Hi, we need a research mobile robot with a camera mast for our navigation experiments. Ours and the partner labs will use up about 20 a year. It drives on flat, dry lab floors at a walking pace, about 1 m/s, and has to turn round on the spot in the 900 mm gaps between benches. The camera must see all round at once from at least 1.2 m up, with the whole robot under 1.5 m. It also carries a closed laptop (305 x 255 mm, about 50 mm thick, 3 kg) and our compass module (two M3 holes 48 mm apart), whose heading mustn't be upset by motors or laptop. The camera is our usual 12 V one, with a 1/4-20 foot and a C-mount lens with an M25.5 x 0.5 filter thread. Other groups will take the laptop off and put up to 30 kg of their own kit on the deck.

It should notice obstacles ahead before it touches them, low ones too, and notice a touch at the front as well. Students will steady it by the mast. I want a stop button that a standing person can hit without bending. Fully loaded, it must then stop within 1 m, also if the power fails; one failed contact mustn't keep the motors live, and releasing the button mustn't start anything. Two hours of driving per charge, and batteries that can be changed without clearing the deck. Two people carry it upstairs, so keep it under 25 kg without the extra kit.

Aim for 2,500 euros a robot in parts and shop work, without laptop, camera and lens. The maker is a small sheet-metal and machine shop. There is no money for moulds or press tools, and our one technician assembles everything with hand tools.

## Design

I start with the loads. The robot may weigh 25 kg and I aim for 22.5. With 30 kg of kit that makes 52.5 kg, or 515 N on the floor. Taking rolling drag as 3% of the weight, it needs 15 N to keep moving. The other hard case is the mast: a tall, light robot that people hold by its top.

**Turning between benches**

Car-like steering can't turn on the spot. Four fixed wheels can, but they drag their tyres sideways. With a 250 mm wheelbase and a friction of 0.7, that takes 515 x 0.7 x 0.125 = 45 N m. Over a 362 mm track it means 124 N a side, or 12.4 N m at a 200 mm wheel. Two driven wheels and one castor need almost nothing to turn, and three wheels always touch the floor, so I choose those.

The drive axle lies near the middle of the tub, and the castor swivels 140 mm behind it. The two batteries stand either side of the castor, which puts the centre of mass about 56 mm behind the axle and 215 mm up (an estimate). The castor then lifts when braking passes 9.81 x 56 / 215 = 2.6 m/s², so I limit the speed ramps to 1.5.

**What the wheel's shaft carries**

With 30 kg placed 50 mm behind the axle and the castor trailing at 170 mm, the castor takes (22.5 x 56 + 30 x 50) / 170 = 16 kg. Each drive wheel gets 18 kg, or 178 N. The affordable 42 mm planetary gear motor allows about 120 N sideways on its shaft, so the wheel can't sit on it. A larger gearbox would cost more and use up width. Instead, each wheel has its own 12 mm axle in two 6001 bearings, in a turned 6061 housing. The wheel's hub reaches over the housing, so the tyre's middle plane falls between the bearings' centres, 1 mm from the inner one. An Oldham coupling passes only torque.

The motor gives 2.7 N m rated and 4.3 N m peak, so two give 54 N and 86 N at the floor. Light, 1.5 m/s² takes 22.5 x 1.5 + 7 = 41 N. Loaded, the rated force leaves (54 - 15) / 52.5 = 0.7 m/s², which is enough here. At 95 rpm a 200 mm wheel runs at 1.0 m/s; a 150 mm wheel would give only 0.75.

**A tub without tooling**

The whole yearly budget is 20 x 2,500 = 50,000 euros, and a mould for a 400 mm shell would take a large bite out of it. A frame of machined bars costs hours on every robot. So the tub is laser-cut and folded 5052, welded and then powder-coated: 3 mm for the floor with the rear wall and for the bulkheads that carry the drives, 2 mm for front, sides and wheel arches. Tub, deck and brackets come to about 6 kg; the same sheets in steel would add over 11 kg and break the 25 kg limit. The deck's screw holes are oversize, to take up the tub's scatter.

The deck is 3 mm sheet on eight M4 screws. If I count only a 200 mm strip of it between the side walls, 300 N in the middle gives 300 x 396 / 4 / 300 = 99 MPa, against about 190 at yield.

Wheels, castor, motors and couplings are bought whole. At this volume their makers' tooling is far cheaper than my own.

**Batteries from behind**

Batteries under a hatch would mean clearing the deck. I put each 12 V 7.2 Ah block in a drawer whose rear flange is its door. It slides on the floor through an opening without a sill, and its front tongue slips under a catch. Four M3 screws hold the door. The leads have enough slack for the drawer to come 90 mm out, where they are pulled off.

**Seeing and touching**

Six infrared pairs look ahead. Four sit in the faceted front wall at 212 mm, which is too high for a chair's foot, so the two middle ones go on a bracket at 107 mm. The front wall keeps their holes, and with the front plate off, a lab that doesn't need the low view can move them back.

The foam bumper rides on two 8 mm stainless rods in acetal blocks, with 15 N of spring preload. The rods' rear discs hold two microswitches shut at rest, so a broken wire reads as a touch. After 4 mm the bumper's strip meets the front wall, and the wall takes the blow.

The low bracket stands 29 mm ahead of the pad's round nose, and would meet a wall or a table leg first. So the pad has a lip, 28 mm high, that reaches under the bracket and 20 mm ahead of its sensors. Against a 30 mm leg, the 18 N that moves the bumper press with 18 / (30 x 28) = 0.0214 N/mm². I choose a foam that needs at least 0.04 N/mm² to be squeezed by a quarter. Its 101 mm then give way by 0.0214 / 0.04 x 0.25 x 101 = 14 mm at most, and the switches open about 1 mm later. A hard blow still reaches the bracket, whose strength must be worked out for it.

**A mast that people hold**

On its three wheels alone, a light robot would tip forward at 13 N at button height, and backward at 12 N with the castor swung forward. So four acetal skids hang under the tub, two 150 mm ahead of the axle and two 190 mm behind it. They are 5 mm clear of the floor and touch it only when the robot tips, so they needn't roll; a sill higher than that stops them.

Loaded, the mast's top can then be pushed with up to (22.5 x 206 + 30 x 200) x 9.81 / 1,222 = 85 N before the robot goes over, and a steady push can't load the mast much more. A 45 x 20 x 2 mm box section in 6063 has 1,210 mm³ left at its foot bolts: 85 x 946 / 1,210 = 66 MPa, against about 170 at yield. A round tube would need saddles for every attachment; the box gives flat faces for feet, boom, camera and stop box.

The mast stands at the deck's left edge, which leaves the middle free. There the side wall and the bulkhead are only 55 mm apart, and a channel welded between them takes the foot screws through the deck.

For the all-round view I hang a turned and polished hyperbolic mirror over the lens. Posts would hide part of the horizon, so a clear acrylic tube carries it, on an adapter in the lens's filter thread. A thin needle on the axis stops reflections inside the tube.

The compass goes on a 20 mm square boom at 751 mm. That keeps it about 390 mm above the laptop and 305 mm clear of the mast, with its camera leads. Beside the camera it would sit next to the supply lead. A film stay holds the boom up if its bolts slip.

**Stopping**

A stop button facing backward on the mast would be pushed forward, and 22.5 x 9.81 x 0.056 / 0.962 = 13 N at that height tips the light robot onto its front skids. So the button stands on top of its box and is pushed down, with its head at 962 mm. It needs about 20 N, and I estimate that the robot bears 90 N there before it leans on a skid. Of its two contacts, one drops the drive supply and the other the motor relays and gate supply. Either cuts the motors off, and only a separate start button brings them back. A dropped relay puts 18 ohm across its motor, so the robot also brakes without power. Light, that starts at (46 + 7) / 22.5 = 2.4 m/s², too close to the castor's limit of 2.6, so the resistors must be worked out again.

**Leads and order of work**

Four boards sit on a shelf over the motors, and the interface board stands on the deck. Leads that pass through a hole in sheet or tube run in grommets or glands. The technician fits castor, skids, drives, bumper, sensors and boards to the open tub, closes the deck, then adds front plate, mast and head, and slides the batteries in last. The laptop rests on a paper honeycomb tray on a foam riser held by hook-and-loop pads, which is cheap and lifts off for other kit.

**Check against the brief**

- Speed: met, 1.0 m/s at 95 rpm.
- Turning in 900 mm: met. The tray's rear corner sweeps farthest, 373 mm from the centre, so the circle is 746 mm.
- Height: met, 1,356 mm. Height of view: met, the mirror's lowest point is at 1,326 mm. Whether the lens takes in the whole mirror is to be tested.
- Mass: 22.5 kg by estimate, to be weighed.
- 30 kg of kit: met for balance and strength on the centre line 50 mm behind the axle, if its centre of mass lies no more than 120 mm above the deck; higher up, braking at 1.5 m/s² lifts the castor. The deck's sag there is to be tested. Ahead of the axle the deck is for light things: with the laptop off, (22.5 x 56 - 3 x 148) / 94 = 8.7 kg in the middle of that part lifts the castor. The front skids, 150 mm ahead of the axle, then catch the robot before it goes over. Whether the groups can keep to these places and heights must be asked; if not, the ramps must be gentler and the drive axle must move forward.
- Fit: met for the compass's two M3 holes 48 mm apart and the camera's 1/4-20 foot and M25.5 thread. The laptop has room on its 360 x 335 mm tray, but only rests there; it needs a strap against sudden stops.
- Compass undisturbed: to be tested.
- Obstacles: infrared ranges to be tested. Ahead of the wheels low ones are missed, as the pairs there look over a chair's foot; the outermost two must move down to a wider low bracket, and whether a chair's foot between them and the middle two is seen is to be tested. Touch: met against a wall or a table leg, as the pad's lip gives way by 14 + 1 = 15 mm of its 20 before the switches open. It is missed against an edge in front of the middle that ends more than 70 mm above the floor, such as a chair's rung, which meets the low bracket first; only the infrared guards it there. To feel that too, the low bracket, with foam along its front below the sensors, must ride on the bumper instead of the front plate, so that a touch on it opens the switches; whether the rods still slide under a push that high is to be tested. A bench top with free space below is missed too, as the pairs look under it and it meets the boom or the mast; a sensor pair and a touch switch must go up there.
- Stop within 1 m: estimated at 0.7 m loaded with the present resistors, to be tested with the new ones. Button height: met, 962 mm, above a standing adult's hanging hand. Double cut-off and no restart: laid out in the wiring, to be tested with the boards. There is no parking brake, so it creeps on a ramp.
- Two hours: 14 W for controls and perhaps 30 W for driving use 88 of 173 Wh; to be tested.
- Battery change with the deck full: met, the drawers leave through the rear wall, below the deck.
- Held by the mast: missed until the mast's foot is worked out. Before the skids touch, the robot leans, which moves its centre of mass by 7 mm forward or 13 mm backward. At button height a light robot then goes over forward at 22.5 x 9.81 x (0.206 - 0.007) / 0.962 = 46 N, and backward, with the castor swung forward, at 22.5 x 9.81 x (0.134 - 0.013) / 0.962 = 28 N, or at 22.5 x 9.81 x 0.114 / 0.962 = 26 N with it trailing, as the skids then touch too late; a harder pull still tips it. How hard students pull must be asked, and the rear skids set farther back to suit. The tube is strong enough for 85 N at the top, but that brings 85 x 967 / 1,000 = 82 N m to the deck. The feet, their screws and the channel, which meets the bulkhead only with its two legs, must be worked out for that.
- Hand tools: a first build must show that they reach every screw.
- 2,500 euros: not costed; that must be done before release. Folded sheet, bought drive parts and the paper tray serve it.

The model that follows doesn't have the wider, moving low bracket, the mast's sensors, the laptop's strap or the new skids yet. I won't release it to the shop until those are drawn in, the mast's foot, the low bracket's strength and the brake resistors are worked out, and the robot is costed.

design.py (build123d, millimetres) builds the pieces and their assembly, and ends with product, the parts list, where each made piece names the folder of its shop programs. Its other words: bodies: what moves as one, the first standing still; joins: how the copies of a body hold; joints: a tree, each at 0 in the pose drawn; holds_by: the pair that keeps a setting, or hand, or load; stops: copies that meet at the end of a range; followers: pushed along until they touch; rolls: how it runs on the floor; springs: their two ends; cables: drawn only; order: each copy with the way it comes from, and how far; show: about six seconds of the product at work; along: threaded on before the wire is fixed; carries: the load of its use; yearly: how many are made in a year; spec: the ratings, loads, sizes and flows of such a product; drives: what moves each axis; tools: tool points with their payload. Part 1 of 4:

FILE: design.py
"""Two-wheeled research robot with a panoramic camera mast. The front is -y; the drive axle lies over the origin."""
import math

from build123d import *


# ---------------------------------------------------------------- tub and deck
HALF = 200  # half width
NOSE_Y, REAR_Y = -188, 222
FACET_X = (68, 138)  # creases of the front wall
FACET_ANGLES = (15, 27)
BOTTOM, WALL_TOP = 40, 252
WALL_T, FLOOR_T, DECK_T = 2, 3, 3
FLOOR_R = 4  # inside bend radius of the 3 mm sheet
FLOOR_TOP, DECK_TOP = BOTTOM + FLOOR_T, WALL_TOP + DECK_T
FLANGE, FLANGE_HOLE = 24, 17  # top flanges that carry the deck
ARCH_R, ARCH_FLARE = 113, 12
BULKHEAD_X, BULKHEAD_HALF = 143, 132
TRIM_H, TRIM_W = 12, 7
POST = 10  # square bar of the posts
POST_TAP, POST_DRILL = 11, 14
DECK_POSTS = [(-56, -163), (56, -163)]
BULKHEAD_TAB, BULKHEAD_DROP, REAR_SCREW_X = 34, 12, 170
BULKHEAD_SCREW_Y = BULKHEAD_HALF - BULKHEAD_TAB / 2
GLANDS, GLAND_HOLE, GLAND_H = [(-183, 150), (-160, 150)], 12.3, 22  # M12
SKIDS, SKID_D, SKID_R, SKID_GAP = [(-100, -150), (100, -150), (-170, 190), (170, 190)], 22, 5, 5  # the gap is to the lab's floor
CLEAR = {3: 3.4, 4: 4.5, 5: 5.5, 6: 6.6, 8: 9}  # clearance holes
CLINCH = {3: (4.2, 6.3, 1.5), 4: (5.4, 7.9, 2), 5: (6.4, 8.7, 2)}  # self-clinching nuts: hole, body, height
COARSE = {4: 5, 5: 6}  # clearance holes that take up the welded tub's scatter
PITCH = {2: 0.4, 3: 0.5, 4: 0.7, 5: 0.8, 6: 1, 8: 1.25}

# ---------------------------------------------------------------- drive; places along the axle count from the centre line
WHEEL_D, TYRE_W, TYRE_X = 200, 50, 181
AXLE_Z = WHEEL_D / 2
MOTOR_D, GEAR_L, CAN_L, ENCODER_L = 42, 50, 67, 14
MOTOR_BOSS, MOTOR_PCD, SHAFT_D, SHAFT_L, SHAFT_FLAT, FLAT_L = 25, 32, 8, 22, 3, 16  # 42 mm planetary gear motor's face
MOTOR_END = -GEAR_L - CAN_L - ENCODER_L
ENCODER_PLUG, MOTOR_TAGS = (4, -8.4), [(-8, 6), (-13, 6)]
MOUNT_D, MOUNT_PCD, MOUNT_T = 80, 66, 5  # bracket and housing flange
REGISTER_D, REGISTER_H, FIT = 46, 2, 0.04  # FIT comes off each pilot
HEAD_RECESS_D, MOTOR_SEAT_T = 41, 3  # the motor screws' heads lie below the coupling
HOUSING_X = BULKHEAD_X + MOUNT_T
DRIVER_X = BULKHEAD_X + SHAFT_L - FLAT_L  # the Oldham coupling's driver stops where the shaft's flat ends
COUPLING_D, COUPLING_L, COUPLING_HUB_L = 26, 25.6, 7.3  # Oldham coupling, size 26
DOG_W, DOG_L, DOG_BORE, SLIDER_PLAY, END_PLAY = 6, 5, 14, 0.06, 0.2
SLIDER_T = COUPLING_L - 2 * (COUPLING_HUB_L + END_PLAY)
SET_SCREW_D, SET_SCREW_L = 4, 8  # on the flats, they only keep the coupling's hubs on
STUB_D, STUB_FLAT, SHOULDER_D, SHOULDER_L = 10, 4, 16, 1.4  # the axle's inner end
AXLE_X = DRIVER_X + COUPLING_L - COUPLING_HUB_L
BEARING_ID, BEARING_OD, BEARING_W, RING_D, SHIELD_D, SPACER_L = 12, 28, 8, 17.1, 24, 5  # 6001
BEARING_X = [DRIVER_X + COUPLING_L + SHOULDER_L + k * (BEARING_W + SPACER_L) for k in (0, 1)]
CLIP_GROOVE_D, CLIP_GROOVE_W, CLIP_T = 29.4, 1.3, 1.2  # DIN 472, 28 x 1.2
CLIP_GROOVE_X = (BEARING_X[0] + BEARING_W, BEARING_X[1] - CLIP_GROOVE_W)
INNER_SPACER = (SHOULDER_D, BEARING_ID + 0.1)  # outside, bore
HUB_X = BEARING_X[1] + BEARING_W
HOUSING_L, RECESS_L, RECESS_D, ROOT_D, NECK_D, NECK_AT = HUB_X - HOUSING_X, BEARING_X[0] - HOUSING_X, 30, 52, 36, 14
HUB_L, HUB_NOSE, HUB_CAVITY = 16, 1.5, NECK_D + 3  # the wheel's hub reaches over the housing, so that the tyre runs between the bearings
AXLE_L = HUB_X + HUB_L - 0.5 - AXLE_X  # stops short of the hub's end, so that the end screw clamps
AXLE_SEAT_D, END_SCREW_D, AXLE_TAP_L, AXLE_DRILL_L = 11.97, 5, 12, 15
END_WASHER, LOCK_WASHER = (20, 5.3, 1.2), (9.2, 5.1, 1.2)  # outside, bore, thickness
KEY_W, KEY_L, KEY_DEPTH, KEY_HUB_DEPTH, KEY_X = 4, 12, 2.5, 1.8, HUB_X + 7.5  # DIN 6885
RIM_D, BEAD_D, RIM_W, RIM_LIP, WEB_T, RIM_PCD = 118, 106, 40, 3, 3, 66
DISH_D, DISH_R = (102, 88), 5  # at the lip and at the web; the radius between wall and web
BOSS_D, BOSS_SHOULDER, BOSS_R = (48, 43, 26), 24, 5  # at the web, at the shoulder and at the end; the shoulder's height over the wheel's middle
SPOKES, SPOKE_W, SPOKE_H = 8, 3.5, (21, 12, 17)  # heights at the boss, half way and at the dish's wall

# ---------------------------------------------------------------- castor, batteries, shelf, rear wall
CASTOR_Y, CASTOR_H, CASTOR_D, CASTOR_TRAIL, CASTOR_HOLES = 140, 100, 75, 30, (61.5, 51.5)
CASTOR_OPENING, CASTOR_BRACKET_W, CASTOR_RISER_Y = 141, 90, 65
CASTOR_T, CASTOR_R = 4, 5  # the bracket's sheet and inside bend radius
CASTOR_SCREW_X, CASTOR_FOOT_Y, CASTOR_REAR_Z = 30, 44, 120
BATTERY = (65, 151, 94)  # 12 V 7.2 Ah block
TRAY_W, TRAY_L, TRAY_LIP, STRAP_W = 70, 188, 14, 24
TRAY_PLAY = 1.5  # beside the bulkhead, it takes both coats, the weld's fillet and the tub's scatter
BATTERY_AT, STRAP_STUD_Y, BATTERY_TAB = (BULKHEAD_X - FLOOR_T - TRAY_PLAY - TRAY_W / 2, 117.5), 88, (22, 62)
TAB, TAB_RISE, RECEPTACLE, RECEPTACLE_HOOD = (6.3, 9, 0.8), 4, (10, 27, 7), 3  # 6.3 push-on tab; the hood reaches past its root
TRAY_TONGUE, TRAY_TIP = (30, 20), (16, 10)  # width and length of the tongue, and of its tapered tip
CATCH, CATCH_PLAY, CATCH_Y = (50, 12), 0.6, 17
PAD_T, PAD_FITTED, BATTERY_PLAY = 6, 4, 0.5  # the strap squeezes the foam pad by a third
DOOR, DOOR_SCREW_GRID, DOOR_Z = (102, 126), (90, 84), 111  # each battery's tray is a drawer in the rear wall
DOOR_OPENING, DOOR_TOP, DOOR_RELIEF = 76, 168, 10  # no sill: the opening runs through the bend into the floor
KNOB_D, KNOB_H, KNOB_TAP = 20, 18, 9.1  # DIN 319 C20
SHELF_POST_L, SHELF_SIZE, SHELF_Y = 90, (274, 166), -47
SHELF_Z = FLOOR_TOP + SHELF_POST_L
SHELF_POSTS = [(-112, -88), (112, -88), (-58, 28), (58, 28)]
SHELF_GROMMETS, SHELF_GROMMET_D = [(0, 0), (0, -88)], 30
PANEL_Z, CHARGE_X, MAIN_SWITCH_X, DATA_X = 195, -110, -60, 70
FUSE_Z, FUSE_L, FUSE_TAB_X = 150, 36, 3.5
DSUB_SCREWS, DSUB_WINDOW, DSUB_REAR = 25, (20.5, 11.4), (19.3, 10.7, 4)  # DE-9, IEC 60807 shell E
DATA_SOCKET_H = 7

# ---------------------------------------------------------------- boards but for the interface board
BOARD_T, BOARD_SIZE, BOARD_INSET, STANDOFF_L = 1.6, (120, 70), 5, 10
BOARD_AT = {"power": (-72, -10), "driver": (72, -10), "sensor": (-72, -88), "controller": (72, -88)}
INTERFACE_SIZE, INTERFACE_AT, INTERFACE_TURN, INTERFACE_POST = (115, 100), (-127, -74), -8, 25
KEY_HOLE = 9  # lets the deck screw below it through the interface board
USB_AT, USB_LUGS, VH_PIN_HOLE = (50, -8), (-2, 12, 2.3), 1.7  # the lugs: from the socket's middle, apart, hole
CONNECTORS = {"VH": (3.96, 3.9, 8.5, 16.5), "XH": (2.5, 4.9, 5.8, 9.8)}  # JST, mated: pitch, length beyond the pins, depth, height
SOCKETS = {  # reference: series, ways, x, y
    "power": {"J1": ("VH", 2, -42, 26), "J2": ("VH", 2, 8, 26), "J3": ("XH", 3, -52, 2), "J4": ("XH", 4, 50, -14), "J5": ("VH", 3, 41, 26),
              "J6": ("XH", 5, 36, -28), "J7": ("XH", 2, -42, -28), "J8": ("XH", 2, -30, -28)},
    "driver": {"J1": ("VH", 3, -48, 17), "J2": ("VH", 2, -24, -21), "J3": ("VH", 2, 34, -21), "J4": ("XH", 14, 0, -30), "J5": ("XH", 4, -38, -30), "J6": ("XH", 4, 43, -30)},
    "sensor": {"J1": ("XH", 10, 30, 28), **{f"J{k + 2}": ("XH", 4, -40 + 16 * k, -28) for k in range(6)}, "J8": ("XH", 2, 51, 6), "J9": ("XH", 2, 51, -8)},
    "controller": {"J1": ("XH", 5, -40, 28), "J2": ("XH", 14, 0, 28), "J3": ("XH", 10, -30, -28), "J4": ("XH", 4, 38, 28)},
    "interface": {"J2": ("XH", 4, -36, 40), "J3": ("XH", 2, -48, -2), "J4": ("VH", 3, 41, -42), "J5": ("VH", 3, 25, -42)},
}

# ---------------------------------------------------------------- infrared sensors, front plate and low bracket
IR_Z, IR_PITCH, IR_SNOUT, IR_HOLE, IR_MIDDLE_X = 212, 24, 9, 9.5, 34
IR_HOLDER = (40, 14, 6.5)
IR_BOARD, IR_BOARD_DROP, IR_SOCKET_Y = (38, 20), 4, -10
LED_LEADS = 2.54
PLATE_HALF, PLATE_GAP, PLATE_BOTTOM, PLATE_LIP = 69.5, 6, 120, 18
LIP_PLAY = 0.6  # over the deck, it takes the coats and the bend's scatter
PLATE_Y = NOSE_Y - PLATE_GAP - WALL_T  # its front face
PLATE_SCREW, PLATE_FOOT = (57.5, 246), (50, 132)
LEAD_X, LEAD_HOLE = IR_MIDDLE_X + IR_PITCH / 2, 7
NAME_PLATE, NAME_PLATE_Z = (60, 20, 0.5), 215
EAR_Y, EAR_Z, EAR_W, EAR_PLAY = -211, 133, 18, 0.4  # the play takes both coats and the bends' scatter
LOW_HALF, LOW_Y, LOW_TOP, LOW_BOTTOM, LOW_BACK_TOP, LOW_BACK_HALF = PLATE_HALF + WALL_T + EAR_PLAY, -273, 120, 76, 146, 66
LOW_IR = (51, 107)
LOW_CLIP, LOW_LEAD_Y, CLIP_REACH = (47, -227), -258, 11
EDGE_TAPE, EDGE_TAPE_X = (60, 10, 6), 10  # length, on the shelf, down the front

# ---------------------------------------------------------------- bumper
PAD_HALF, PAD_NOSE_Y, PAD_END_Y, PAD_BOTTOM, PAD_H, PAD_CORNER = HALF, -244, -197, 42, 68, 6
PAD_LIP, PAD_LIP_H = [(-80, -295), (80, -295), (120, -215), (-120, -215)], 28  # reaches under the low bracket and ahead of it
TRAVEL = 4
STRIP_ANGLES = (13, 25)  # flatter than the facets, so that a corner can rock in
STRIP_HALF, STRIP_H, REBATE_H, REBATE_R = 193, 58, 62, 11
NUT_POCKET = (18, 12, 38, 5.5)  # width, depth, height, corner
GUIDE_X, GUIDE_Z, GUIDE_L, GUIDE_D, GUIDE_HOLE = 32, 70, 58.5, 8, 15
GUIDE_STUD, GUIDE_RELIEF, GUIDE_TAP, GUIDE_DRILL = (6, 11), (4.6, 2), 10, 13  # diameter and length of the front thread and of its relief
GUIDE_BORE, GUIDE_LAND, GUIDE_SLOT = 8.3, 5, 11  # behind a short land a level slot lets the rod swing sideways, but not tip
DISC_D = 40  # screwed to each rod's rear end
GUIDE_Y = NOSE_Y - TRAVEL + 1.6  # the shoulder seats on a washer behind the strip
BLOCK_W, BLOCK_L, BLOCK_H, BLOCK_SCREWS_Y = 36, 53, 36, (-10, -30)
BLOCK_Y = GUIDE_Y + GUIDE_L  # its rear face
BLOCK_TAP, BLOCK_DRILL, SWITCH_TAP, SWITCH_DRILL = 13, 16, 12, 15
SPRING_D, SPRING_WIRE, SPRING_FITTED, SPRING_FREE, SPRING_COILS = 11, 1, 20, 26, 8  # 7.5 N fitted
SPRING_POCKET = (12, SPRING_FITTED + BLOCK_L - GUIDE_L)
SWITCH_HOLES, SWITCH_T, PLUNGER_AT, PLUNGER_TRAVEL = (11.1, 5.15), 10.3, (6.3, 10.75), 2.2  # V3 microswitch; it switches 1.2 in, 0.4 either way
PLUNGER_HELD = 1.9  # the disc holds it in at rest; a blow lets it out, and so can't crush it
SWITCH_Y = PLUNGER_HELD - PLUNGER_AT[1]

# ---------------------------------------------------------------- mast, boom and panoramic head
MAST_W, MAST_D, MAST_WALL, MAST_TOP = 45, 20, 2, 1222
MAST_X, MAST_Y = -HALF + MAST_W / 2, 25  # MAST_Y: its front face
FOOT_T, FOOT_R, FOOT_H, FOOT_L, FOOT_BOLT_Z, FOOT_BOLT_Y, FOOT_BOLT_PITCH = 4, 5, 43, 36, 21, 25, 21
MAST_SEAT = (104, 32)  # length and depth of the channel under the feet
BOOM, BOOM_WALL, BOOM_L, BOOM_X, BOOM_Z, BOOM_BOLT_PITCH, TUBE_R = 20, 1.5, 414, -201, 751, 25, 2
COMPASS_X, COMPASS_SCREWS, COMPASS_POST, COMPASS_LEAD_X = 178, 48, 15, 191
BOOM_LEAD_HOLE = 6
SLEEVE_PLAY = 0.3  # in the wall through which a sleeve goes in
MAST_SLEEVE, BOOM_SLEEVE = (10, CLEAR[6], MAST_D - MAST_WALL), (8, CLEAR[4], BOOM - BOOM_WALL)  # outside, bore, length
STAY_T, STAY_TOP, STAY_KNEE, STAY_BEND = 0.5, 1015, 975, 10
STAY_OUTLINE = [(-194, STAY_TOP), (-160, 965), (-129, 897), (-79, 768), (-70, 756), (-70, 735), (-30, 735), (-30, 756), (-24, 768), (-62, 820), (-108, 897), (-146, 975), (-174, STAY_TOP)]
STAY_WINDOW = [(-46, 779), (-41, 769), (-34, 769)]
TAPE_T = 0.4
WIRES_X, BACK_CABLES_X = -191, (-184, -178)  # where the thin wires and the black cables run down the mast
TAPES = {"foot": (300, 54), "middle": (578, 18), "stay": (1016, 38), "white": (1054, 41), "camera": (1095, 53), "patch": (457, 59)}  # from, width
CAMERA, CAMERA_Z = (40, 36, 50), 1149
CAMERA_BLOCK_T, CAMERA_BLOCK_H, CAMERA_LIP, CAMERA_PIN = 6, 44, (10, 14), (5.5, -12)
HEAD_X, HEAD_Y = -185, MAST_Y - CAMERA_BLOCK_T - CAMERA[1] / 2
CAMERA_SCREW_Z = CAMERA_Z + CAMERA[2] / 2
CAMERA_PLUGS = (-5, 13)
LENS_D, LENS_L, LENS_RING, IRIS_RING = 34, 63, (18, 13), (50, 8)  # each ring's height over the camera, and its width
LENS_FOOT_D, LENS_CORE_D, LENS_WAIST_D, IRIS_D, LENS_GROOVE, LENS_FLUTES = 32, 30, 28, 36, 3, 24
LENS_SCREW, IRIS_SCREWS, IRIS_SCREW_TURN = (2, 1.2, 5, 3), 4, 30  # thread, length, head, height; angles count from the front toward the right
RING_SCREW_TURN, WAIST_SCREW_TURN = 42, 52
C_MOUNT, FILTER_D, FILTER_PITCH, FILTER_L = 25.4, 25.5, 0.5, 4  # C-mount and M25.5 filter thread
THREAD_RELIEF = (1.5, 0.5)  # width, depth
ADAPTER_Z = CAMERA_Z + CAMERA[2] + LENS_L
ADAPTER_NECK, ADAPTER_H, ADAPTER_BORE, SPIGOT_H = (LENS_WAIST_D, 5), 11, 21, 4
CLEAR_D, CLEAR_BORE, CLEAR_L, CLEAR_COLLAR, CLEAR_PLAY = (66, 70), 60, 80, 10, 0.1
CAP_T, CAP_PLUG, CAP_SCREW_DROP, CAP_TAP = 3, 10, 5, 8
CAP_HEAD_POCKET = (10, 3)
CAP_Z = ADAPTER_Z + ADAPTER_H + CLEAR_L
MIRROR_D, MIRROR_H, MIRROR_LAND, MIRROR_PILOT, MIRROR_TAP = 58, 17, 1, (30, 6), 10
MIRROR_A = 30  # half axis of the hyperboloid
NEEDLE_D, NEEDLE_L, NEEDLE_IN = 1.5, 52, 4

# ---------------------------------------------------------------- stop and start buttons, behind the mast
STOP_BOX, STOP_BOX_Z, STOP_WALL, STOP_EAR = (36, 50, 84), 910, 3, 14  # width, height, depth; an ear's length
STOP_SCREW_GRID, STOP_SCREW_D, STOP_SCREW_L, STOP_PILOT = (26, STOP_BOX[1] + STOP_EAR), 3.5, 9.5, 2.8
STOP_AT, START_AT, STOP_LEAD_DROP = 65, 30, 16  # the buttons from the mast, which leaves a hand 50 round the stop's head; the lead below the box's middle
STOP_D, STOP_HEAD, STOP_RISE, STOP_TRAVEL, STOP_DEEP, STOP_TABS = 16, (30, 14), 27, 4, 34, (8.8, 13.3)
START_D, START_TRAVEL, START_DEEP, START_TAB_X = 12, 1.5, 23, 2.5
PANEL_PLAY, NUT_SEAT = 0.2, 2  # round a threaded body in its panel; the panel for which its own nut is drawn
STOP_LEAD_Z, STOP_SOCKET_Y = 370, 104  # the lead leaves the mast, and plugs into the deck
GX_D, GX_FRONT, GX_BACK, GX_PLUG_L = 12, 9.5, 10, 35  # GX12 socket and plug, from the panel's back

# ---------------------------------------------------------------- laptop and what carries it
RISER, RISER_AT, RISER_R, VELCRO = (266, 215, 57), (12, 95.5), 6, (50, 50, 3)
RISER_POCKET, VELCRO_GRID = (130, 150, 40, 12), (200, 150)  # length, width, depth, corner
HONEYCOMB, HONEYCOMB_AT, LINER_T, CELL, CELL_WALL = (360, 335, 18), (27, 142.5), 1, 24, 0.3
HONEYCOMB_Z = DECK_TOP + VELCRO[2] + RISER[2]
LAPTOP, LAPTOP_AT, LAPTOP_TURN, LID_H, LAPTOP_FEET = (305, 255, 32), (17, 148), -5, 15, 2
LAPTOP_USB, LAPTOP_SERIAL = (-112, 14), (-78, 24)
LID_RECESSES, LID_RECESS_DEPTH = [((-105, 90), (78, 14)), ((135, 95), (8, 20))], 0.8  # indicator window and hinge plug
LAPTOP_REAR_USB = 110
DIGITISER, DIGITISER_AT = (24, 100, 48), (160, 65)
DECK_TAPE_AT, DECK_TAPE_TURN, DECK_TAPE_HUMP, USB_LEAD_D = (90, -114), -25, (14, 4), 6  # the hump over the lead: its width at the deck and on top
DECK_TAPE = [(-21, 8), (0, -33), (6, -37), (9, -24), (7, -14), (15, -14), (19, -2), (8, 21), (-4, 33), (-15, 29), (-20, 20)]  # torn outline; the lead runs along x
BULLET, BULLET_AT, BULLET_WAY = (5.5, 26), (-241, -52, 252.5), (0.6, -0.8, 0)  # connector in the red lead
PAYLOAD_AT = (0, 50)  # between axle and castor, where the riser and the laptop stand now; the drive wheels keep two thirds of the weight

# ---------------------------------------------------------------- plugs
USB_A, USB_B, DSUB_SHELL = (12, 4.5, 9), (8, 7.3, 9), (17, 8.4, 6)  # width, height and depth of the mating shells
USB_GRIP, USB_BOOT, HOOD_L, HOOD_BOOT, BNC_PLUG_L, DC_PLUG_L = 22, 10, 42, 20, 41, 36
BNC_D, BNC_L, DC_D, DC_L = 9.6, 10, 5.5, 9
PLUG_GRIP = 0.04  # a socket's springs are that much closer than its plug
GROMMETS = {  # hole, bore, outside, flange, panel
    "Shelf": (SHELF_GROMMET_D, 24, 37, 2.2, WALL_T), "Wall": (IR_HOLE, 6.4, 12.5, 1.2, WALL_T), "Lead": (LEAD_HOLE, 4.8, 9, 1, WALL_T), "Boom": (BOOM_LEAD_HOLE, 4, 9, 1.2, BOOM_WALL)}

UP = (Align.CENTER, Align.CENTER, Align.MIN)
DOWN = (Align.CENTER, Align.CENTER, Align.MAX)
SIDES = (-1, 1)


# ================================================================ outlines that several pieces share
def tan(degrees):
    return math.tan(math.radians(degrees))


def facing(at, way, x=None):
    """A place whose z axis points that way."""
    return Location(Plane(origin=at, z_dir=way, x_dir=x))


def front_y(x, angles=FACET_ANGLES):
    """The front wall's outer face."""
    x = abs(x)
    return NOSE_Y + max(min(x, FACET_X[1]) - FACET_X[0], 0) * tan(angles[0]) + max(x - FACET_X[1], 0) * tan(angles[1])


def front_line(half, shift=0, angles=FACET_ANGLES):
    return [(x, front_y(x, angles) + shift) for x in (-half, -FACET_X[1], -FACET_X[0], *FACET_X, half)]


def beside(points, t):
    """The line that runs t to the left of the points."""
    p = [Vector(q) for q in points]
    n = [Vector(a.Y - b.Y, b.X - a.X).normalized() for a, b in zip(p, p[1:])]
    far = [p[0] + n[0] * t, *(q + (a + b) * (t / (1 + a.dot(b))) for q, a, b in zip(p[1:], n, n[1:])), p[-1] + n[-1] * t]
    return [(q.X, q.Y) for q in far]


def folded(points, t, r):
    """Section of a folded sheet: one face runs through the points, the metal lies to their left, r is the inside radius."""
    far = beside(points, t)
    with BuildSketch() as section:
        Polygon(*points, *far[::-1], align=None)
        for k in range(1, len(points) - 1):
            a, b, c = (Vector(q) for q in points[k - 1:k + 2])
            inward = (b - a).cross(c - b).Z > 0
            inside = r[k - 1] if isinstance(r, tuple) else r
            fillet(section.vertices().sort_by_distance(b)[0], inside + t * inward)
            fillet(section.vertices().sort_by_distance(Vector(far[k]))[0], inside + t * (not inward))
    return section.sketch


def turned(points):
    """Half section of a round piece, from (radius, z) points."""
    with BuildSketch(Plane.XZ) as section:
        Polygon(*points, align=None)
    return section.sketch


def deck_outline():
    return [*front_line(HALF), (HALF, REAR_Y), (-HALF, REAR_Y)]


def arch_line(bottom):
    """The flared legs of the wheel arch, carried on to where they would meet."""
    apex = AXLE_Z + ARCH_R / math.sin(math.radians(ARCH_FLARE))
    foot = (apex - bottom) * tan(ARCH_FLARE)
    return [(-foot, bottom), (0, apex), (foot, bottom)]


def grid(x, y, centre=(0, 0)):
    return [(centre[0] + i * x / 2, centre[1] + j * y / 2) for i in SIDES for j in SIDES]


def ring_of(pcd, count=4, start=45):
    return [(pcd / 2 * math.cos(a), pcd / 2 * math.sin(a)) for a in (math.radians(start + 360 * k / count) for k in range(count))]


def board_holes(size):
    return grid(size[0] - 2 * BOARD_INSET, size[1] - 2 * BOARD_INSET)


def facet_place(x):
    """A sensor's place on the outer face of the front wall; z points inward, y up."""
    turn = 0 if abs(x) < FACET_X[0] else math.copysign(FACET_ANGLES[abs(x) > FACET_X[1]], x)
    return Pos(x, front_y(x), IR_Z) * Rot(0, 0, turn) * facing((0, 0, 0), (0, 1, 0), (-1, 0, 0))


# ================================================================ places
WALL_SENSORS = [facet_place(x) for x in (-(FACET_X[1] + HALF) / 2, -sum(FACET_X) / 2, sum(FACET_X) / 2, (FACET_X[1] + HALF) / 2)]
LOW_SENSORS = [facing((s * LOW_IR[0], LOW_Y, LOW_IR[1]), (0, 1, 0), (-1, 0, 0)) for s in SIDES]
SENSORS = WALL_SENSORS + LOW_SENSORS
DRIVES = [facing((0, 0, AXLE_Z), (s, 0, 0), (0, 0, 1)) for s in SIDES]
CASTOR = Pos(0, CASTOR_Y, CASTOR_H) * Rot(0, 0, -90)
BATTERIES = [Pos(s * BATTERY_AT[0], BATTERY_AT[1], FLOOR_TOP) for s in SIDES]
STRAP_STUDS = [(s * BATTERY_AT[0], BATTERY_AT[1] + e * STRAP_STUD_Y) for s in SIDES for e in SIDES]
BATTERY_TABS = [tray * Pos(s * BATTERY_TAB[0], BATTERY_TAB[1], WALL_T + PAD_FITTED + BATTERY[2] + TAB_RISE) for tray in BATTERIES for s in SIDES]
CASTOR_FOOT_SCREWS = [(s * CASTOR_SCREW_X, CASTOR_FOOT_Y) for s in SIDES]
DOORS = [(s * BATTERY_AT[0], DOOR_Z) for s in SIDES]
DOOR_SCREWS = [screw for door in DOORS for screw in grid(*DOOR_SCREW_GRID, door)]
BLOCKS = [Pos(s * GUIDE_X, BLOCK_Y, FLOOR_TOP) for s in SIDES]
BLOCK_SCREWS = [(s * GUIDE_X, BLOCK_Y + y) for s in SIDES for y in BLOCK_SCREWS_Y]
GUIDES = [facing((s * GUIDE_X, GUIDE_Y, GUIDE_Z), (0, 1, 0)) for s in SIDES]
SWITCH_SCREWS = [(s * SWITCH_HOLES[0], SWITCH_Y - s * SWITCH_HOLES[1]) for s in SIDES]
SWITCHES = [block * Pos(0, SWITCH_Y, BLOCK_H) for block in BLOCKS]
FLANGE_SCREWS = [*grid(2 * (BULKHEAD_X - FLOOR_T + FLANGE_HOLE), 2 * BULKHEAD_SCREW_Y), *((s * REAR_SCREW_X, REAR_Y - FLANGE_HOLE) for s in SIDES)]
BOARDS = {name: Pos(*at, SHELF_Z + STANDOFF_L) for name, at in BOARD_AT.items()}
BOARDS["interface"] = Pos(*INTERFACE_AT, DECK_TOP + INTERFACE_POST) * Rot(0, 0, INTERFACE_TURN)
SHELF_STANDOFFS = [(x + u, y + v) for x, y in BOARD_AT.values() for u, v in board_holes(BOARD_SIZE)]
INTERFACE_POSTS = [tuple((BOARDS["interface"] * Pos(p)).position)[:2] for p in board_holes(INTERFACE_SIZE)]
PLUGS = {(board, ref): (series, ways, BOARDS[board] * Pos(x, y, BOARD_T)) for board, table in SOCKETS.items() for ref, (series, ways, x, y) in table.items()}
USB_SOCKET = BOARDS["interface"] * Pos(*USB_AT, BOARD_T)
MAST_MID = (MAST_X, MAST_Y + MAST_D / 2)
FOOT_SCREWS = grid(FOOT_BOLT_PITCH, MAST_D + 2 * FOOT_BOLT_Y, MAST_MID)
FOOT_BOLTS = [(MAST_X + s * FOOT_BOLT_PITCH / 2, DECK_TOP + FOOT_BOLT_Z) for s in SIDES]
SEAT_X, SEAT_W = -(BULKHEAD_X + HALF - WALL_T) / 2, HALF - WALL_T - BULKHEAD_X
STOP_BOX_PLACE = facing((MAST_X, MAST_Y + MAST_D, STOP_BOX_Z), (0, 1, 0), (-1, 0, 0))
STOP, START = (Pos(MAST_X, MAST_Y + MAST_D + y, STOP_BOX_Z + STOP_BOX[1] / 2) for y in (STOP_AT, START_AT))
STOP_LEAD_HOLES = [(MAST_X, STOP_BOX_Z - STOP_LEAD_DROP), (MAST_X, STOP_LEAD_Z)]
STOP_SOCKET = Pos(MAST_X, STOP_SOCKET_Y, WALL_TOP)
BOOM_BOLTS = [(MAST_X + s * BOOM_BOLT_PITCH / 2, BOOM_Z) for s in SIDES]
BOOM_Y = MAST_Y - BOOM / 2
COMPASS_POSTS = [COMPASS_X + s * COMPASS_SCREWS / 2 for s in SIDES]
CAMERA_PIN_AT = (MAST_X + CAMERA_PIN[0], CAMERA_SCREW_Z + CAMERA_PIN[1])
HEAD = Pos(HEAD_X, HEAD_Y)
CAP_SCREWS = [HEAD * Rot(0, 0, a) * facing((CLEAR_D[1] / 2, 0, CAP_Z - CAP_SCREW_DROP), (1, 0, 0)) for a in (0, 90, 180, 270)]
LAPTOP_PLACE = Pos(*LAPTOP_AT, HONEYCOMB_Z + HONEYCOMB[2] + 2 * LINER_T) * Rot(0, 0, LAPTOP_TURN)
USB_PORTS = [LAPTOP_PLACE * facing((LAPTOP[0] / 2, *LAPTOP_USB), (1, 0, 0), (0, 1, 0)), LAPTOP_PLACE * facing((LAPTOP_REAR_USB, LAPTOP[1] / 2, LAPTOP_USB[1]), (0, 1, 0), (1, 0, 0))]
SERIAL_PORT = LAPTOP_PLACE * facing((LAPTOP[0] / 2, *LAPTOP_SERIAL), (1, 0, 0), (0, 1, 0))
DIGITISER_PLACE = Pos(*DIGITISER_AT, DECK_TOP + VELCRO[2])
VIDEO_PORT = DIGITISER_PLACE * facing((0, DIGITISER[1] / 2, 12), (0, 1, 0))
SUPPLY_PORT = DIGITISER_PLACE * facing((0, DIGITISER[1] / 2, 28), (0, 1, 0))
DECK_TAPE_PLACE = Pos(*DECK_TAPE_AT, DECK_TOP) * Rot(0, 0, DECK_TAPE_TURN)
CAMERA_PORTS = [facing((HEAD_X + x, HEAD_Y, CAMERA_Z), (0, 0, -1)) for x in CAMERA_PLUGS]


def on_rear(x, z=PANEL_Z):
    return facing((x, REAR_Y, z), (0, 1, 0), (1, 0, 0))


MAIN_SWITCH = on_rear(MAIN_SWITCH_X) * Pos(0, 0, -FLOOR_T)
FUSE = on_rear(0, FUSE_Z)


# ================================================================ tub
def make_floor():
    """Floor, rear wall and its top flange, folded as one"""
    inside = HALF - WALL_T
    with BuildPart() as floor:
        extrude(Plane.YZ * folded([(NOSE_Y, BOTTOM), (REAR_Y, BOTTOM), (REAR_Y, WALL_TOP), (REAR_Y - FLANGE, WALL_TOP)], FLOOR_T, FLOOR_R), inside, both=True)
        with BuildSketch(Plane.XY.offset(BOTTOM)):
            front = beside(front_line(HALF), WALL_T)
            Polygon(*front, (HALF, front[-1][1]), (HALF, NOSE_Y - 1), (-HALF, NOSE_Y - 1), (-HALF, front[0][1]), align=None)
            with Locations(*[(s * (BULKHEAD_X + HALF / 2), 0) for s in SIDES]):
                Rectangle(HALF, 2 * arch_line(BOTTOM)[-1][0] + 2 * WALL_T)  # wheel wells
            with Locations((0, CASTOR_Y)):
                Circle(CASTOR_OPENING / 2)
            for d, points in ((CLEAR[4], DECK_POSTS + SHELF_POSTS), (CLEAR[5], BLOCK_SCREWS + SKIDS), (CLINCH[5][0], CASTOR_FOOT_SCREWS)):
                with Locations(*points):
                    Circle(d / 2)
        extrude(amount=FLOOR_T, dir=(0, 0, 1), mode=Mode.SUBTRACT)
        with BuildSketch(Plane.XZ.offset(-REAR_Y)):
            for d, x in ((8.2, CHARGE_X), (12.2, MAIN_SWITCH_X)):
                with Locations((x, PANEL_Z)):
                    Circle(d / 2)
            with Locations((DATA_X, PANEL_Z)):
                RectangleRounded(*DSUB_WINDOW, 2)
                SlotCenterToCenter(DSUB_SCREWS, CLEAR[3])
            for d, points in ((COARSE[5], [(s * CASTOR_SCREW_X, CASTOR_REAR_Z) for s in SIDES]), (CLINCH[3][0], DOOR_SCREWS), (12.2, [(0, FUSE_Z)])):
                with Locations(*points):
                    Circle(d / 2)
        extrude(amount=FLOOR_T, mode=Mode.SUBTRACT)
        with BuildSketch(Plane.XZ.offset(-REAR_Y)):
            with Locations(*[(x, DOOR_TOP) for x, _ in DOORS]):
                RectangleRounded(DOOR_OPENING, DOOR_TOP, 3, align=(Align.CENTER, Align.MAX))
        extrude(amount=DOOR_RELIEF, mode=Mode.SUBTRACT)
        with Locations(*[(x, y, WALL_TOP) for x, y in FLANGE_SCREWS[4:]]):
            Hole(CLINCH[4][0] / 2, FLOOR_T)
    return floor.part


def make_front_wall():
    end = HALF - WALL_T * math.cos(math.radians(FACET_ANGLES[1])) ** 2  # the ends meet the side walls' corners
    with BuildPart() as wall:
        extrude(Plane.XY.offset(BOTTOM) * folded(front_line(end), WALL_T, WALL_T), WALL_TOP - BOTTOM, dir=(0, 0, 1))
        with Locations(*WALL_SENSORS, *(facet_place(s * IR_MIDDLE_X) for s in SIDES)):
            Cylinder(CLEAR[3] / 2, 3 * WALL_T, mode=Mode.SUBTRACT)
            with GridLocations(IR_PITCH, 0, 2, 1):
                Cylinder(IR_HOLE / 2, 3 * WALL_T, mode=Mode.SUBTRACT)
        with BuildSketch(Plane.XZ.offset(-NOSE_Y)):
            with Locations(*[(s * GUIDE_X, GUIDE_Z) for s in SIDES]):
                Circle(GUIDE_HOLE / 2)
            with Locations(*[(s * PLATE_SCREW[0], PLATE_SCREW[1]) for s in SIDES]):
                Circle(CLINCH[3][0] / 2)
        extrude(amount=-WALL_T, mode=Mode.SUBTRACT)
    return wall.part


def make_side_wall():
    with BuildSketch() as arch:
        Polygon(*arch_line(BOTTOM - 1), align=None)
        fillet(arch.vertices().sort_by(Axis.Y)[-1], ARCH_R)
    with BuildPart() as wall:
        with BuildSketch(Plane.YZ):
            with Locations((front_y(HALF), BOTTOM)):
                Rectangle(REAR_Y - front_y(HALF), WALL_TOP - BOTTOM, align=Align.MIN)
            add(arch.sketch, mode=Mode.SUBTRACT)
        extrude(amount=WALL_T / 2, both=True)
    return wall.part


def make_wheel_arch():
    """Roof and ends of a wheel well"""
    with BuildPart() as arch:
        extrude(Plane.YZ * folded(arch_line(BOTTOM), WALL_T, ARCH_R), (HALF - WALL_T - BULKHEAD_X) / 2, both=True)
    return arch.part


def make_bulkhead():
    """Inner wall of a wheel well: it carries the drive and the deck"""
    with BuildPart() as bulkhead:
        extrude(Plane.XZ * folded([(FLANGE - FLOOR_T, WALL_TOP), (-FLOOR_T, WALL_TOP), (-FLOOR_T, FLOOR_TOP)], FLOOR_T, FLOOR_R), BULKHEAD_HALF, both=True)
        with Locations((0, 0, WALL_TOP)):
            Box(2 * FLANGE, 2 * (BULKHEAD_HALF - BULKHEAD_TAB), BULKHEAD_DROP, align=DOWN, mode=Mode.SUBTRACT)  # two tabs stay
        with BuildSketch(Plane.YZ):
            with Locations((0, AXLE_Z)):
                Circle((MOTOR_D + 0.5) / 2)
                with Locations(*ring_of(MOUNT_PCD)):
                    Circle(CLINCH[5][0] / 2)
        extrude(amount=-FLOOR_T, mode=Mode.SUBTRACT)
        with Locations(*[(FLANGE_HOLE - FLOOR_T, s * BULKHEAD_SCREW_Y, WALL_TOP) for s in SIDES]):
            Hole(CLINCH[4][0] / 2, FLOOR_T)
    return bulkhead.part


def make_mast_seat():
    """Channel from the side wall to the bulkhead: the mast's feet are screwed to it through the deck"""
    half, deep = MAST_SEAT[0] / 2, MAST_SEAT[1]
    with BuildPart() as seat:
        extrude(Plane.YZ * folded([(half, -deep), (half, 0), (-half, 0), (-half, -deep)], FLOOR_T, FLOOR_R), SEAT_W / 2, both=True)
        with Locations(*[(x - SEAT_X, y - MAST_MID[1]) for x, y in FOOT_SCREWS]):
            Hole(CLINCH[5][0] / 2, FLOOR_T)
    return seat.part


def make_deck():
    with BuildPart() as deck:
        with BuildSketch():
            Polygon(*deck_outline(), align=None)
            for d, points in ((COARSE[4], DECK_POSTS + FLANGE_SCREWS), (COARSE[5], FOOT_SCREWS), (CLINCH[3][0], INTERFACE_POSTS), (GLAND_HOLE, GLANDS),
                              (GX_D + PANEL_PLAY, [(MAST_X, STOP_SOCKET_Y)])):
                with Locations(*points):
                    Circle(d / 2, mode=Mode.SUBTRACT)
        extrude(amount=DECK_T)
    return deck.part


def make_edge_trim():
    """On the tub's walls, below the deck's edge."""
    with BuildPart() as trim:
        with BuildSketch():
            Polygon(*deck_outline(), align=None)
            offset(amount=TRIM_W)
        extrude(amount=-TRIM_H)
        fillet(trim.edges().group_by(Axis.Z)[0] + trim.edges().group_by(Axis.Z)[-1], TRIM_W - 2.5)
        with BuildSketch():
            Polygon(*deck_outline(), align=None)
            with Locations((0, NOSE_Y)):
                Rectangle(2 * PLATE_HALF + 1, 3 * TRIM_W)  # it ends at the front plate
        extrude(amount=-TRIM_H, mode=Mode.SUBTRACT)
    return trim.part


def tapped_post(length):
    with BuildPart() as post:
        Box(POST, POST, length, align=UP)
        with Locations(Pos(0, 0, length), Rot(180, 0, 0)):
            Hole(2, POST_TAP)
            Hole(1.65, POST_DRILL)
    return post.part


def make_deck_post():
    return tapped_post(WALL_TOP - FLOOR_TOP)


def make_shelf_post():
    return tapped_post(SHELF_POST_L)


def make_skid():
    """Just clear of the lab's floor, it catches the robot when it tips"""
    with BuildPart() as skid:
        Cylinder(SKID_D / 2, BOTTOM - SKID_GAP, align=DOWN)
        fillet(skid.edges().group_by(Axis.Z)[0], SKID_R)
        Hole(2.5, BLOCK_TAP)
        Hole(2.1, BLOCK_DRILL)
    return skid.part


def make_shelf():
    """Carries the four boards over the motors"""
    with BuildPart() as shelf:
        with BuildSketch():
            with Locations((0, SHELF_Y)):
                RectangleRounded(*SHELF_SIZE, 5)
            for d, points in ((CLEAR[4], SHELF_POSTS), (CLINCH[3][0], SHELF_STANDOFFS), (SHELF_GROMMET_D, SHELF_GROMMETS)):
                with Locations(*points):
                    Circle(d / 2, mode=Mode.SUBTRACT)
        extrude(amount=WALL_T)
    return shelf.part


def make_castor_bracket():
    """Raised bridge from the floor to the rear wall"""
    rear = REAR_Y - FLOOR_T
    line = [(CASTOR_FOOT_Y - 9, FLOOR_TOP), (CASTOR_RISER_Y, FLOOR_TOP), (CASTOR_RISER_Y, CASTOR_H), (rear, CASTOR_H), (rear, CASTOR_REAR_Z + 9)]
    with BuildPart() as bracket:
        extrude(Plane.YZ * folded(line, CASTOR_T, CASTOR_R), CASTOR_BRACKET_W / 2, both=True)
        with Locations(*grid(*CASTOR_HOLES[::-1], (0, CASTOR_Y))):
            Hole(CLEAR[8] / 2, 2 * CASTOR_H)
        with Locations(*CASTOR_FOOT_SCREWS):
            Hole(COARSE[5] / 2, CASTOR_H)
        with Locations(*[on_rear(s * CASTOR_SCREW_X, CASTOR_REAR_Z) for s in SIDES]):
            Hole(CLINCH[5][0] / 2, 3 * CASTOR_T)
    return bracket.part


def make_battery_tray():
    """A drawer that slides on the floor: its rear flange is the door, and its tongue goes under the catch"""
    rear, flat, door_z = REAR_Y - BATTERY_AT[1], TRAY_W / 2 - 2 * WALL_T, DOOR_Z - FLOOR_TOP
    root, tip = -TRAY_L / 2, -TRAY_L / 2 - TRAY_TONGUE[1]
    with BuildPart() as tray:
        extrude(Plane.XZ.offset(-root) * folded([(-TRAY_W / 2, TRAY_LIP), (-TRAY_W / 2, 0), (TRAY_W / 2, 0), (TRAY_W / 2, TRAY_LIP)], WALL_T, WALL_T), rear - 2 * WALL_T - root, dir=(0, 1, 0))
        extrude(Plane.YZ * folded([(0, 0), (rear + WALL_T, 0), (rear + WALL_T, door_z)], WALL_T, WALL_T), flat, both=True)
        with BuildSketch():
            Polygon(*((s * w / 2, y) for s in SIDES for w, y in [(TRAY_TIP[0], tip), (TRAY_TONGUE[0], tip + TRAY_TIP[1]), (TRAY_TONGUE[0], root)][::s]), align=None)
        extrude(amount=WALL_T)
        with BuildSketch(Plane.XZ.offset(-rear)):
            with Locations((0, door_z)):
                RectangleRounded(*DOOR, 5)
        extrude(amount=-WALL_T)
        with Locations(facing((0, rear + WALL_T, door_z), (0, 1, 0), (1, 0, 0))):
            Hole(CLEAR[5] / 2, WALL_T)
            with GridLocations(*DOOR_SCREW_GRID, 2, 2):
                Hole(CLEAR[3] / 2, WALL_T)
        with GridLocations(0, 2 * STRAP_STUD_Y, 1, 2):
            Hole(2, TRAY_LIP)  # self-clinching studs M4
    return tray.part


def make_tray_catch():
    """Welded to the floor, it centres the tray's tongue and holds it down"""
    with BuildPart() as catch:
        with BuildSketch():
            Rectangle(*CATCH, align=(Align.CENTER, Align.MIN))
            Rectangle(TRAY_TONGUE[0] + 2 * CATCH_PLAY, WALL_T + CATCH_PLAY, align=(Align.CENTER, Align.MIN), mode=Mode.SUBTRACT)
        extrude(amount=FLOOR_T)
    return catch.part


def make_battery_pad():
    with BuildPart() as pad:
        with BuildSketch():
            RectangleRounded(BATTERY[0] - 5, BATTERY[1] - 6, 4)
        extrude(amount=PAD_T)
    return pad.part


def make_battery_strap():
    half, high = BATTERY[1] / 2 + BATTERY_PLAY, PAD_FITTED + BATTERY[2]
    with BuildPart() as strap:
        extrude(Plane.YZ * folded([(-TRAY_L / 2, 0), (-half, 0), (-half, high), (half, high), (half, 0), (TRAY_L / 2, 0)], WALL_T, WALL_T), STRAP_W / 2, both=True)
        with GridLocations(0, 2 * STRAP_STUD_Y, 1, 2):
            Hole(COARSE[4] / 2, TRAY_LIP)
    return strap.part


def make_tray_knob():
    with BuildPart() as knob:
        with Locations((0, 0, KNOB_H - KNOB_D / 2)):
            Sphere(KNOB_D / 2)
        split(bisect_by=Plane.XY)
        Cylinder(2.5, KNOB_TAP, align=UP, mode=Mode.SUBTRACT)
    return knob.part

# ================================================================ drive; z runs outward along the axle
def bracket_profile():
    bore, top, register = (MOTOR_BOSS + 0.1) / 2, MOUNT_T + REGISTER_H, (REGISTER_D - FIT) / 2
    outside = [(register - 0.4, top), (register, top - 0.4), (register, MOUNT_T), (MOUNT_D / 2 - 0.4, MOUNT_T), (MOUNT_D / 2, MOUNT_T - 0.4), (MOUNT_D / 2, 0)]
    return outside, [(HEAD_RECESS_D / 2, top), (HEAD_RECESS_D / 2, MOTOR_SEAT_T), (bore, MOTOR_SEAT_T), (bore, 0.4), (bore + 0.4, 0)]


def make_motor_bracket():
    """The motor's boss centres in its bore, the housing on its register"""
    outside, inside = bracket_profile()
    with BuildPart() as bracket:
        revolve(turned(outside + inside[::-1]), Axis.Z)
        with Locations(*ring_of(MOTOR_PCD)):
            Hole(CLEAR[4] / 2, 2 * MOUNT_T)
        with Locations(*ring_of(MOUNT_PCD)):
            Hole(CLEAR[5] / 2, 2 * MOUNT_T)
    return bracket.part


def housing_profile():
    outside = [(MOUNT_D / 2, 0), (MOUNT_D / 2, MOUNT_T - 0.4), (MOUNT_D / 2 - 0.4, MOUNT_T), (ROOT_D / 2, MOUNT_T), (NECK_D / 2, NECK_AT), (NECK_D / 2, HOUSING_L - 1), (NECK_D / 2 - 1, HOUSING_L)]
    inside = [(REGISTER_D / 2 + 0.5, 0), (REGISTER_D / 2, 0.5), (REGISTER_D / 2, REGISTER_H + 1), (RECESS_D / 2, REGISTER_H + 1), (RECESS_D / 2, RECESS_L - 1.5), (BEARING_OD / 2, RECESS_L),
              (BEARING_OD / 2, HOUSING_L - 0.5), (BEARING_OD / 2 + 0.5, HOUSING_L)]
    return outside, inside


def make_bearing_housing():
    """Covers the coupling; its two 6001 bearings share one bore, with two circlips between them"""
    outside, inside = housing_profile()
    with BuildPart() as housing:
        revolve(turned(outside + inside[::-1]), Axis.Z)
        with Locations(*[(0, 0, x - HOUSING_X) for x in CLIP_GROOVE_X]):
            Cylinder(CLIP_GROOVE_D / 2, CLIP_GROOVE_W, align=UP, mode=Mode.SUBTRACT)
        with Locations(*ring_of(MOUNT_PCD)):
            Hole(CLEAR[5] / 2, 2 * MOUNT_T)
    return housing.part


def coupling_hub(bore, flat, dogs_turn):
    """A D-shaped bore takes the torque, and two dogs stand in the slider"""
    with BuildPart() as hub:
        Cylinder(COUPLING_D / 2, COUPLING_HUB_L, align=UP)
        chamfer(hub.edges().group_by(Axis.Z)[0], 0.3)
        with BuildSketch(Plane.XY.offset(COUPLING_HUB_L)):
            Circle(COUPLING_D / 2)
            Rectangle(2 * COUPLING_D, DOG_W, rotation=dogs_turn, mode=Mode.INTERSECT)
            Circle(DOG_BORE / 2, mode=Mode.SUBTRACT)
        extrude(amount=DOG_L)
        with BuildSketch():
            Circle(bore / 2)
            with Locations((flat, 0)):
                Rectangle(bore, bore, align=(Align.MIN, Align.CENTER), mode=Mode.SUBTRACT)
        extrude(amount=COUPLING_HUB_L, mode=Mode.SUBTRACT)
        with Locations(facing((0, 0, COUPLING_HUB_L / 2), (1, 0, 0))):
            Cylinder(SET_SCREW_D / 2, COUPLING_D, align=UP, mode=Mode.SUBTRACT)
    return hub.part


def make_coupling_driver():
    return coupling_hub(SHAFT_D + FIT, SHAFT_FLAT + FIT / 2, 0)


def make_coupling_follower():
    return coupling_hub(STUB_D, STUB_FLAT + FIT / 2, 90)


def make_coupling_slider():
    """It floats both ways, so that only torque passes from the gearbox to the axle"""
    with BuildPart() as slider:
        Cylinder(COUPLING_D / 2, SLIDER_T, align=UP)
        Hole(DOG_BORE / 2)
        Box(COUPLING_D + 2, DOG_W + SLIDER_PLAY, DOG_L, align=UP, mode=Mode.SUBTRACT)
        with Locations((0, 0, SLIDER_T)):
            Box(DOG_W + SLIDER_PLAY, COUPLING_D + 2, DOG_L, align=DOWN, mode=Mode.SUBTRACT)
    return slider.part


def axle_profile():
    """From the wheel's end to the shoulder, and from the coupling's end to it."""
    shoulder, seat, stub = BEARING_X[0] - AXLE_X, HUB_X - AXLE_X, (STUB_D - FIT) / 2
    seats = [(AXLE_SEAT_D / 2 - 0.6, AXLE_L), (AXLE_SEAT_D / 2, AXLE_L - 0.6), (AXLE_SEAT_D / 2, seat), (BEARING_ID / 2, seat - 0.4), (BEARING_ID / 2, shoulder), (SHOULDER_D / 2, shoulder)]
    return seats, [(stub - 0.5, 0), (stub, 0.5), (stub, COUPLING_HUB_L), (SHOULDER_D / 2, COUPLING_HUB_L)]


def make_axle():
    """Carries the wheel on its key; the coupling drives it by the flat"""
    seats, stub = axle_profile()
    with BuildPart() as axle:
        revolve(turned([*seats, *stub[::-1], (0, 0), (0, AXLE_L)]), Axis.Z)
        with Locations((STUB_FLAT, 0, 0)):
            Box(STUB_D, STUB_D, COUPLING_HUB_L, align=(Align.MIN, Align.CENTER, Align.MIN), mode=Mode.SUBTRACT)
        with Locations((0, 0, AXLE_L)):
            Hole(END_SCREW_D / 2, AXLE_TAP_L)
            Hole((END_SCREW_D - PITCH[END_SCREW_D]) / 2, AXLE_DRILL_L)
        with BuildSketch(Plane.YZ.offset(BEARING_ID / 2 - KEY_DEPTH)):
            with Locations((0, KEY_X - AXLE_X)):
                SlotOverall(KEY_L, KEY_W, rotation=90)
        extrude(amount=KEY_W, mode=Mode.SUBTRACT)
    return axle.part


def plain_ring(outside, bore, length):
    with BuildPart() as ring:
        Cylinder(outside / 2, length, align=UP)
        Hole(bore / 2)
    return ring.part


def make_inner_spacer():
    return plain_ring(*INNER_SPACER, SPACER_L)


def rim_section(*middle):
    """Bead seat, rolled lip and dish of a rim half, from the wheel's middle plane; middle goes on from the web toward the axis."""
    lip = RIM_W / 2 + RIM_LIP
    corners = [((RIM_D / 2, lip), RIM_LIP - 0.5), ((DISH_D[0] / 2, lip), RIM_LIP), ((DISH_D[1] / 2, WEB_T), DISH_R)]
    with BuildSketch() as section:
        Polygon((BEAD_D / 2, 0), (BEAD_D / 2, RIM_W / 2), (RIM_D / 2, RIM_W / 2), *(point for point, _ in corners), *(point[:2] for point in middle), align=None)
        for point, radius in corners + [(point[:2], point[2]) for point in middle if len(point) > 2]:
            fillet(section.vertices().sort_by_distance(point)[0], radius)
    return Plane.XZ * section.sketch


def make_outer_rim():
    """Deep dish with the hub's boss standing in it, and spokes from the one to the other."""
    face, end, bore, nose = HUB_X - TYRE_X, HUB_X + HUB_L - TYRE_X, BEARING_ID / 2, RING_D / 2
    boss = [(BOSS_D[0] / 2, WEB_T, WEB_T), (BOSS_D[1] / 2, BOSS_SHOULDER, BOSS_R), (BOSS_D[2] / 2, end, BOSS_R)]
    inside = [(bore, end), (bore, face + 0.4), (bore + 0.4, face), (nose, face), (nose + 1, face + HUB_NOSE), (HUB_CAVITY / 2, face + HUB_NOSE), (HUB_CAVITY / 2, 0)]
    root, tip = HUB_CAVITY / 2 + 1, DISH_D[0] / 2
    with BuildPart() as rim:
        revolve(rim_section(*boss, *inside), Axis.Z)
        with BuildPart(mode=Mode.PRIVATE) as spoke:
            with BuildSketch(Plane.XZ):
                with BuildLine():
                    Polyline((root, SPOKE_H[0]), (root, WEB_T / 2), (tip, WEB_T / 2), (tip, SPOKE_H[2]))
                    ThreePointArc((tip, SPOKE_H[2]), ((root + tip) / 2, SPOKE_H[1]), (root, SPOKE_H[0]))
                make_face()
            extrude(amount=SPOKE_W / 2, both=True)
            fillet(spoke.edges().filter_by(GeomType.CIRCLE), SPOKE_W / 3)
        with PolarLocations(0, SPOKES, 180 / SPOKES):
            add(spoke.part)
        Box(bore + KEY_HUB_DEPTH, KEY_W, end, align=(Align.MIN, Align.CENTER, Align.MIN), mode=Mode.SUBTRACT)
        with Locations(*ring_of(RIM_PCD)):
            Cylinder(CLEAR[5] / 2, WEB_T, align=UP, mode=Mode.SUBTRACT)
    return rim.part


def make_inner_rim():
    """Bolted to the outer half, it clamps the tyre"""
    with BuildPart() as rim:
        revolve(rim_section((HUB_CAVITY / 2, WEB_T), (HUB_CAVITY / 2, 0)), Axis.Z)
        with Locations(*ring_of(RIM_PCD)):
            Cylinder(CLEAR[5] / 2, WEB_T, align=UP, mode=Mode.SUBTRACT)
    return rim.part


def make_tyre():
    tall, squeeze = (WHEEL_D - BEAD_D) / 2, 1.5  # the beads are wider than the rim that clamps them, and tighter than its seat
    with BuildPart() as tyre:
        with BuildSketch(Plane.XZ) as section:
            Polygon(*((r, s * w) for s in SIDES for r, w in [(BEAD_D / 2 - squeeze, RIM_W / 2 + squeeze), (RIM_D / 2 + 0.5, RIM_W / 2 + squeeze), (RIM_D / 2 + 8, TYRE_W / 2), (WHEEL_D / 2, TYRE_W / 2)][::-s]), align=None)
            fillet(section.vertices().group_by(Axis.X)[-1], 0.45 * tall)
            fillet(section.vertices().filter_by(lambda v: abs(v.X - RIM_D / 2 - 8) < 0.01), 14)
            with Locations(*[(WHEEL_D / 2 - drop, z) for z, drop in ((-11, 1), (-3.5, 0), (3.5, 0), (11, 1))]):
                Rectangle(4, 2, mode=Mode.SUBTRACT)  # ribbed tread
        revolve(axis=Axis.Z)
    return tyre.part


def make_gearbox():
    with BuildPart() as box:
        Cylinder(MOTOR_D / 2, GEAR_L, align=DOWN)
        chamfer(box.edges().filter_by(GeomType.CIRCLE), 0.4)
        Cylinder(MOTOR_BOSS / 2, 2.5, align=UP)
        with Locations(*ring_of(MOTOR_PCD)):
            Hole(2, 8)
        Cylinder(SHAFT_D / 2 + 0.1, 16, mode=Mode.SUBTRACT)
    return box.part


def make_motor():
    end = -GEAR_L - CAN_L
    with BuildPart() as motor:
        with Locations((0, 0, end)):
            Cylinder(MOTOR_D / 2 - 0.1, CAN_L, align=UP)
        fillet(motor.edges().group_by(Axis.Z)[0], 1.2)
        with Locations((0, 0, end)):
            Cylinder(18.8, ENCODER_L, align=DOWN)  # encoder under its cap
        with Locations((*ENCODER_PLUG, MOTOR_END)):
            Box(10, 5, 4.5, align=DOWN)  # the encoder's four-way plug
        with Locations(*[(*tag, MOTOR_END) for tag in MOTOR_TAGS]):
            Cylinder(1.8, 1, align=DOWN)  # the winding's two wires leave here
    return motor.part


def make_motor_shaft():
    with BuildPart() as shaft:
        with Locations((0, 0, SHAFT_L)):
            Cylinder(SHAFT_D / 2, SHAFT_L + 8, align=DOWN)
        chamfer(shaft.edges().group_by(Axis.Z)[-1], 0.4)
        with Locations((SHAFT_FLAT + SHAFT_D / 2, 0, SHAFT_L)):
            Box(SHAFT_D, SHAFT_D, FLAT_L, align=DOWN, mode=Mode.SUBTRACT)
    return shaft.part


def make_bearing_inner_ring():
    return plain_ring(RING_D, BEARING_ID, BEARING_W)


def make_bearing_outer_ring():
    with BuildPart() as ring:
        Cylinder(BEARING_OD / 2, BEARING_W, align=UP)
        Hole(RING_D / 2 + 0.1)
        with Locations((0, 0, 0), (0, 0, BEARING_W)):
            Cylinder(SHIELD_D / 2, 0.6, mode=Mode.SUBTRACT)  # the shields lie below the faces
    return ring.part


def make_circlip():
    outer = CLIP_GROOVE_D / 2
    with BuildPart() as clip:
        with BuildSketch():
            Circle(outer)
            with Locations((0, -0.6)):
                Circle(outer - 2.3, mode=Mode.SUBTRACT)
            with Locations(*[(s * 4.7, -11.2) for s in SIDES]):
                Circle(2.2)
                Circle(1, mode=Mode.SUBTRACT)
            Rectangle(5.4, 2 * outer, align=(Align.CENTER, Align.MAX), mode=Mode.SUBTRACT)
        extrude(amount=CLIP_T)
    return clip.part


def make_key():
    with BuildPart() as key:
        with BuildSketch():
            SlotOverall(KEY_L, KEY_W)
        extrude(amount=KEY_W)
    return key.part
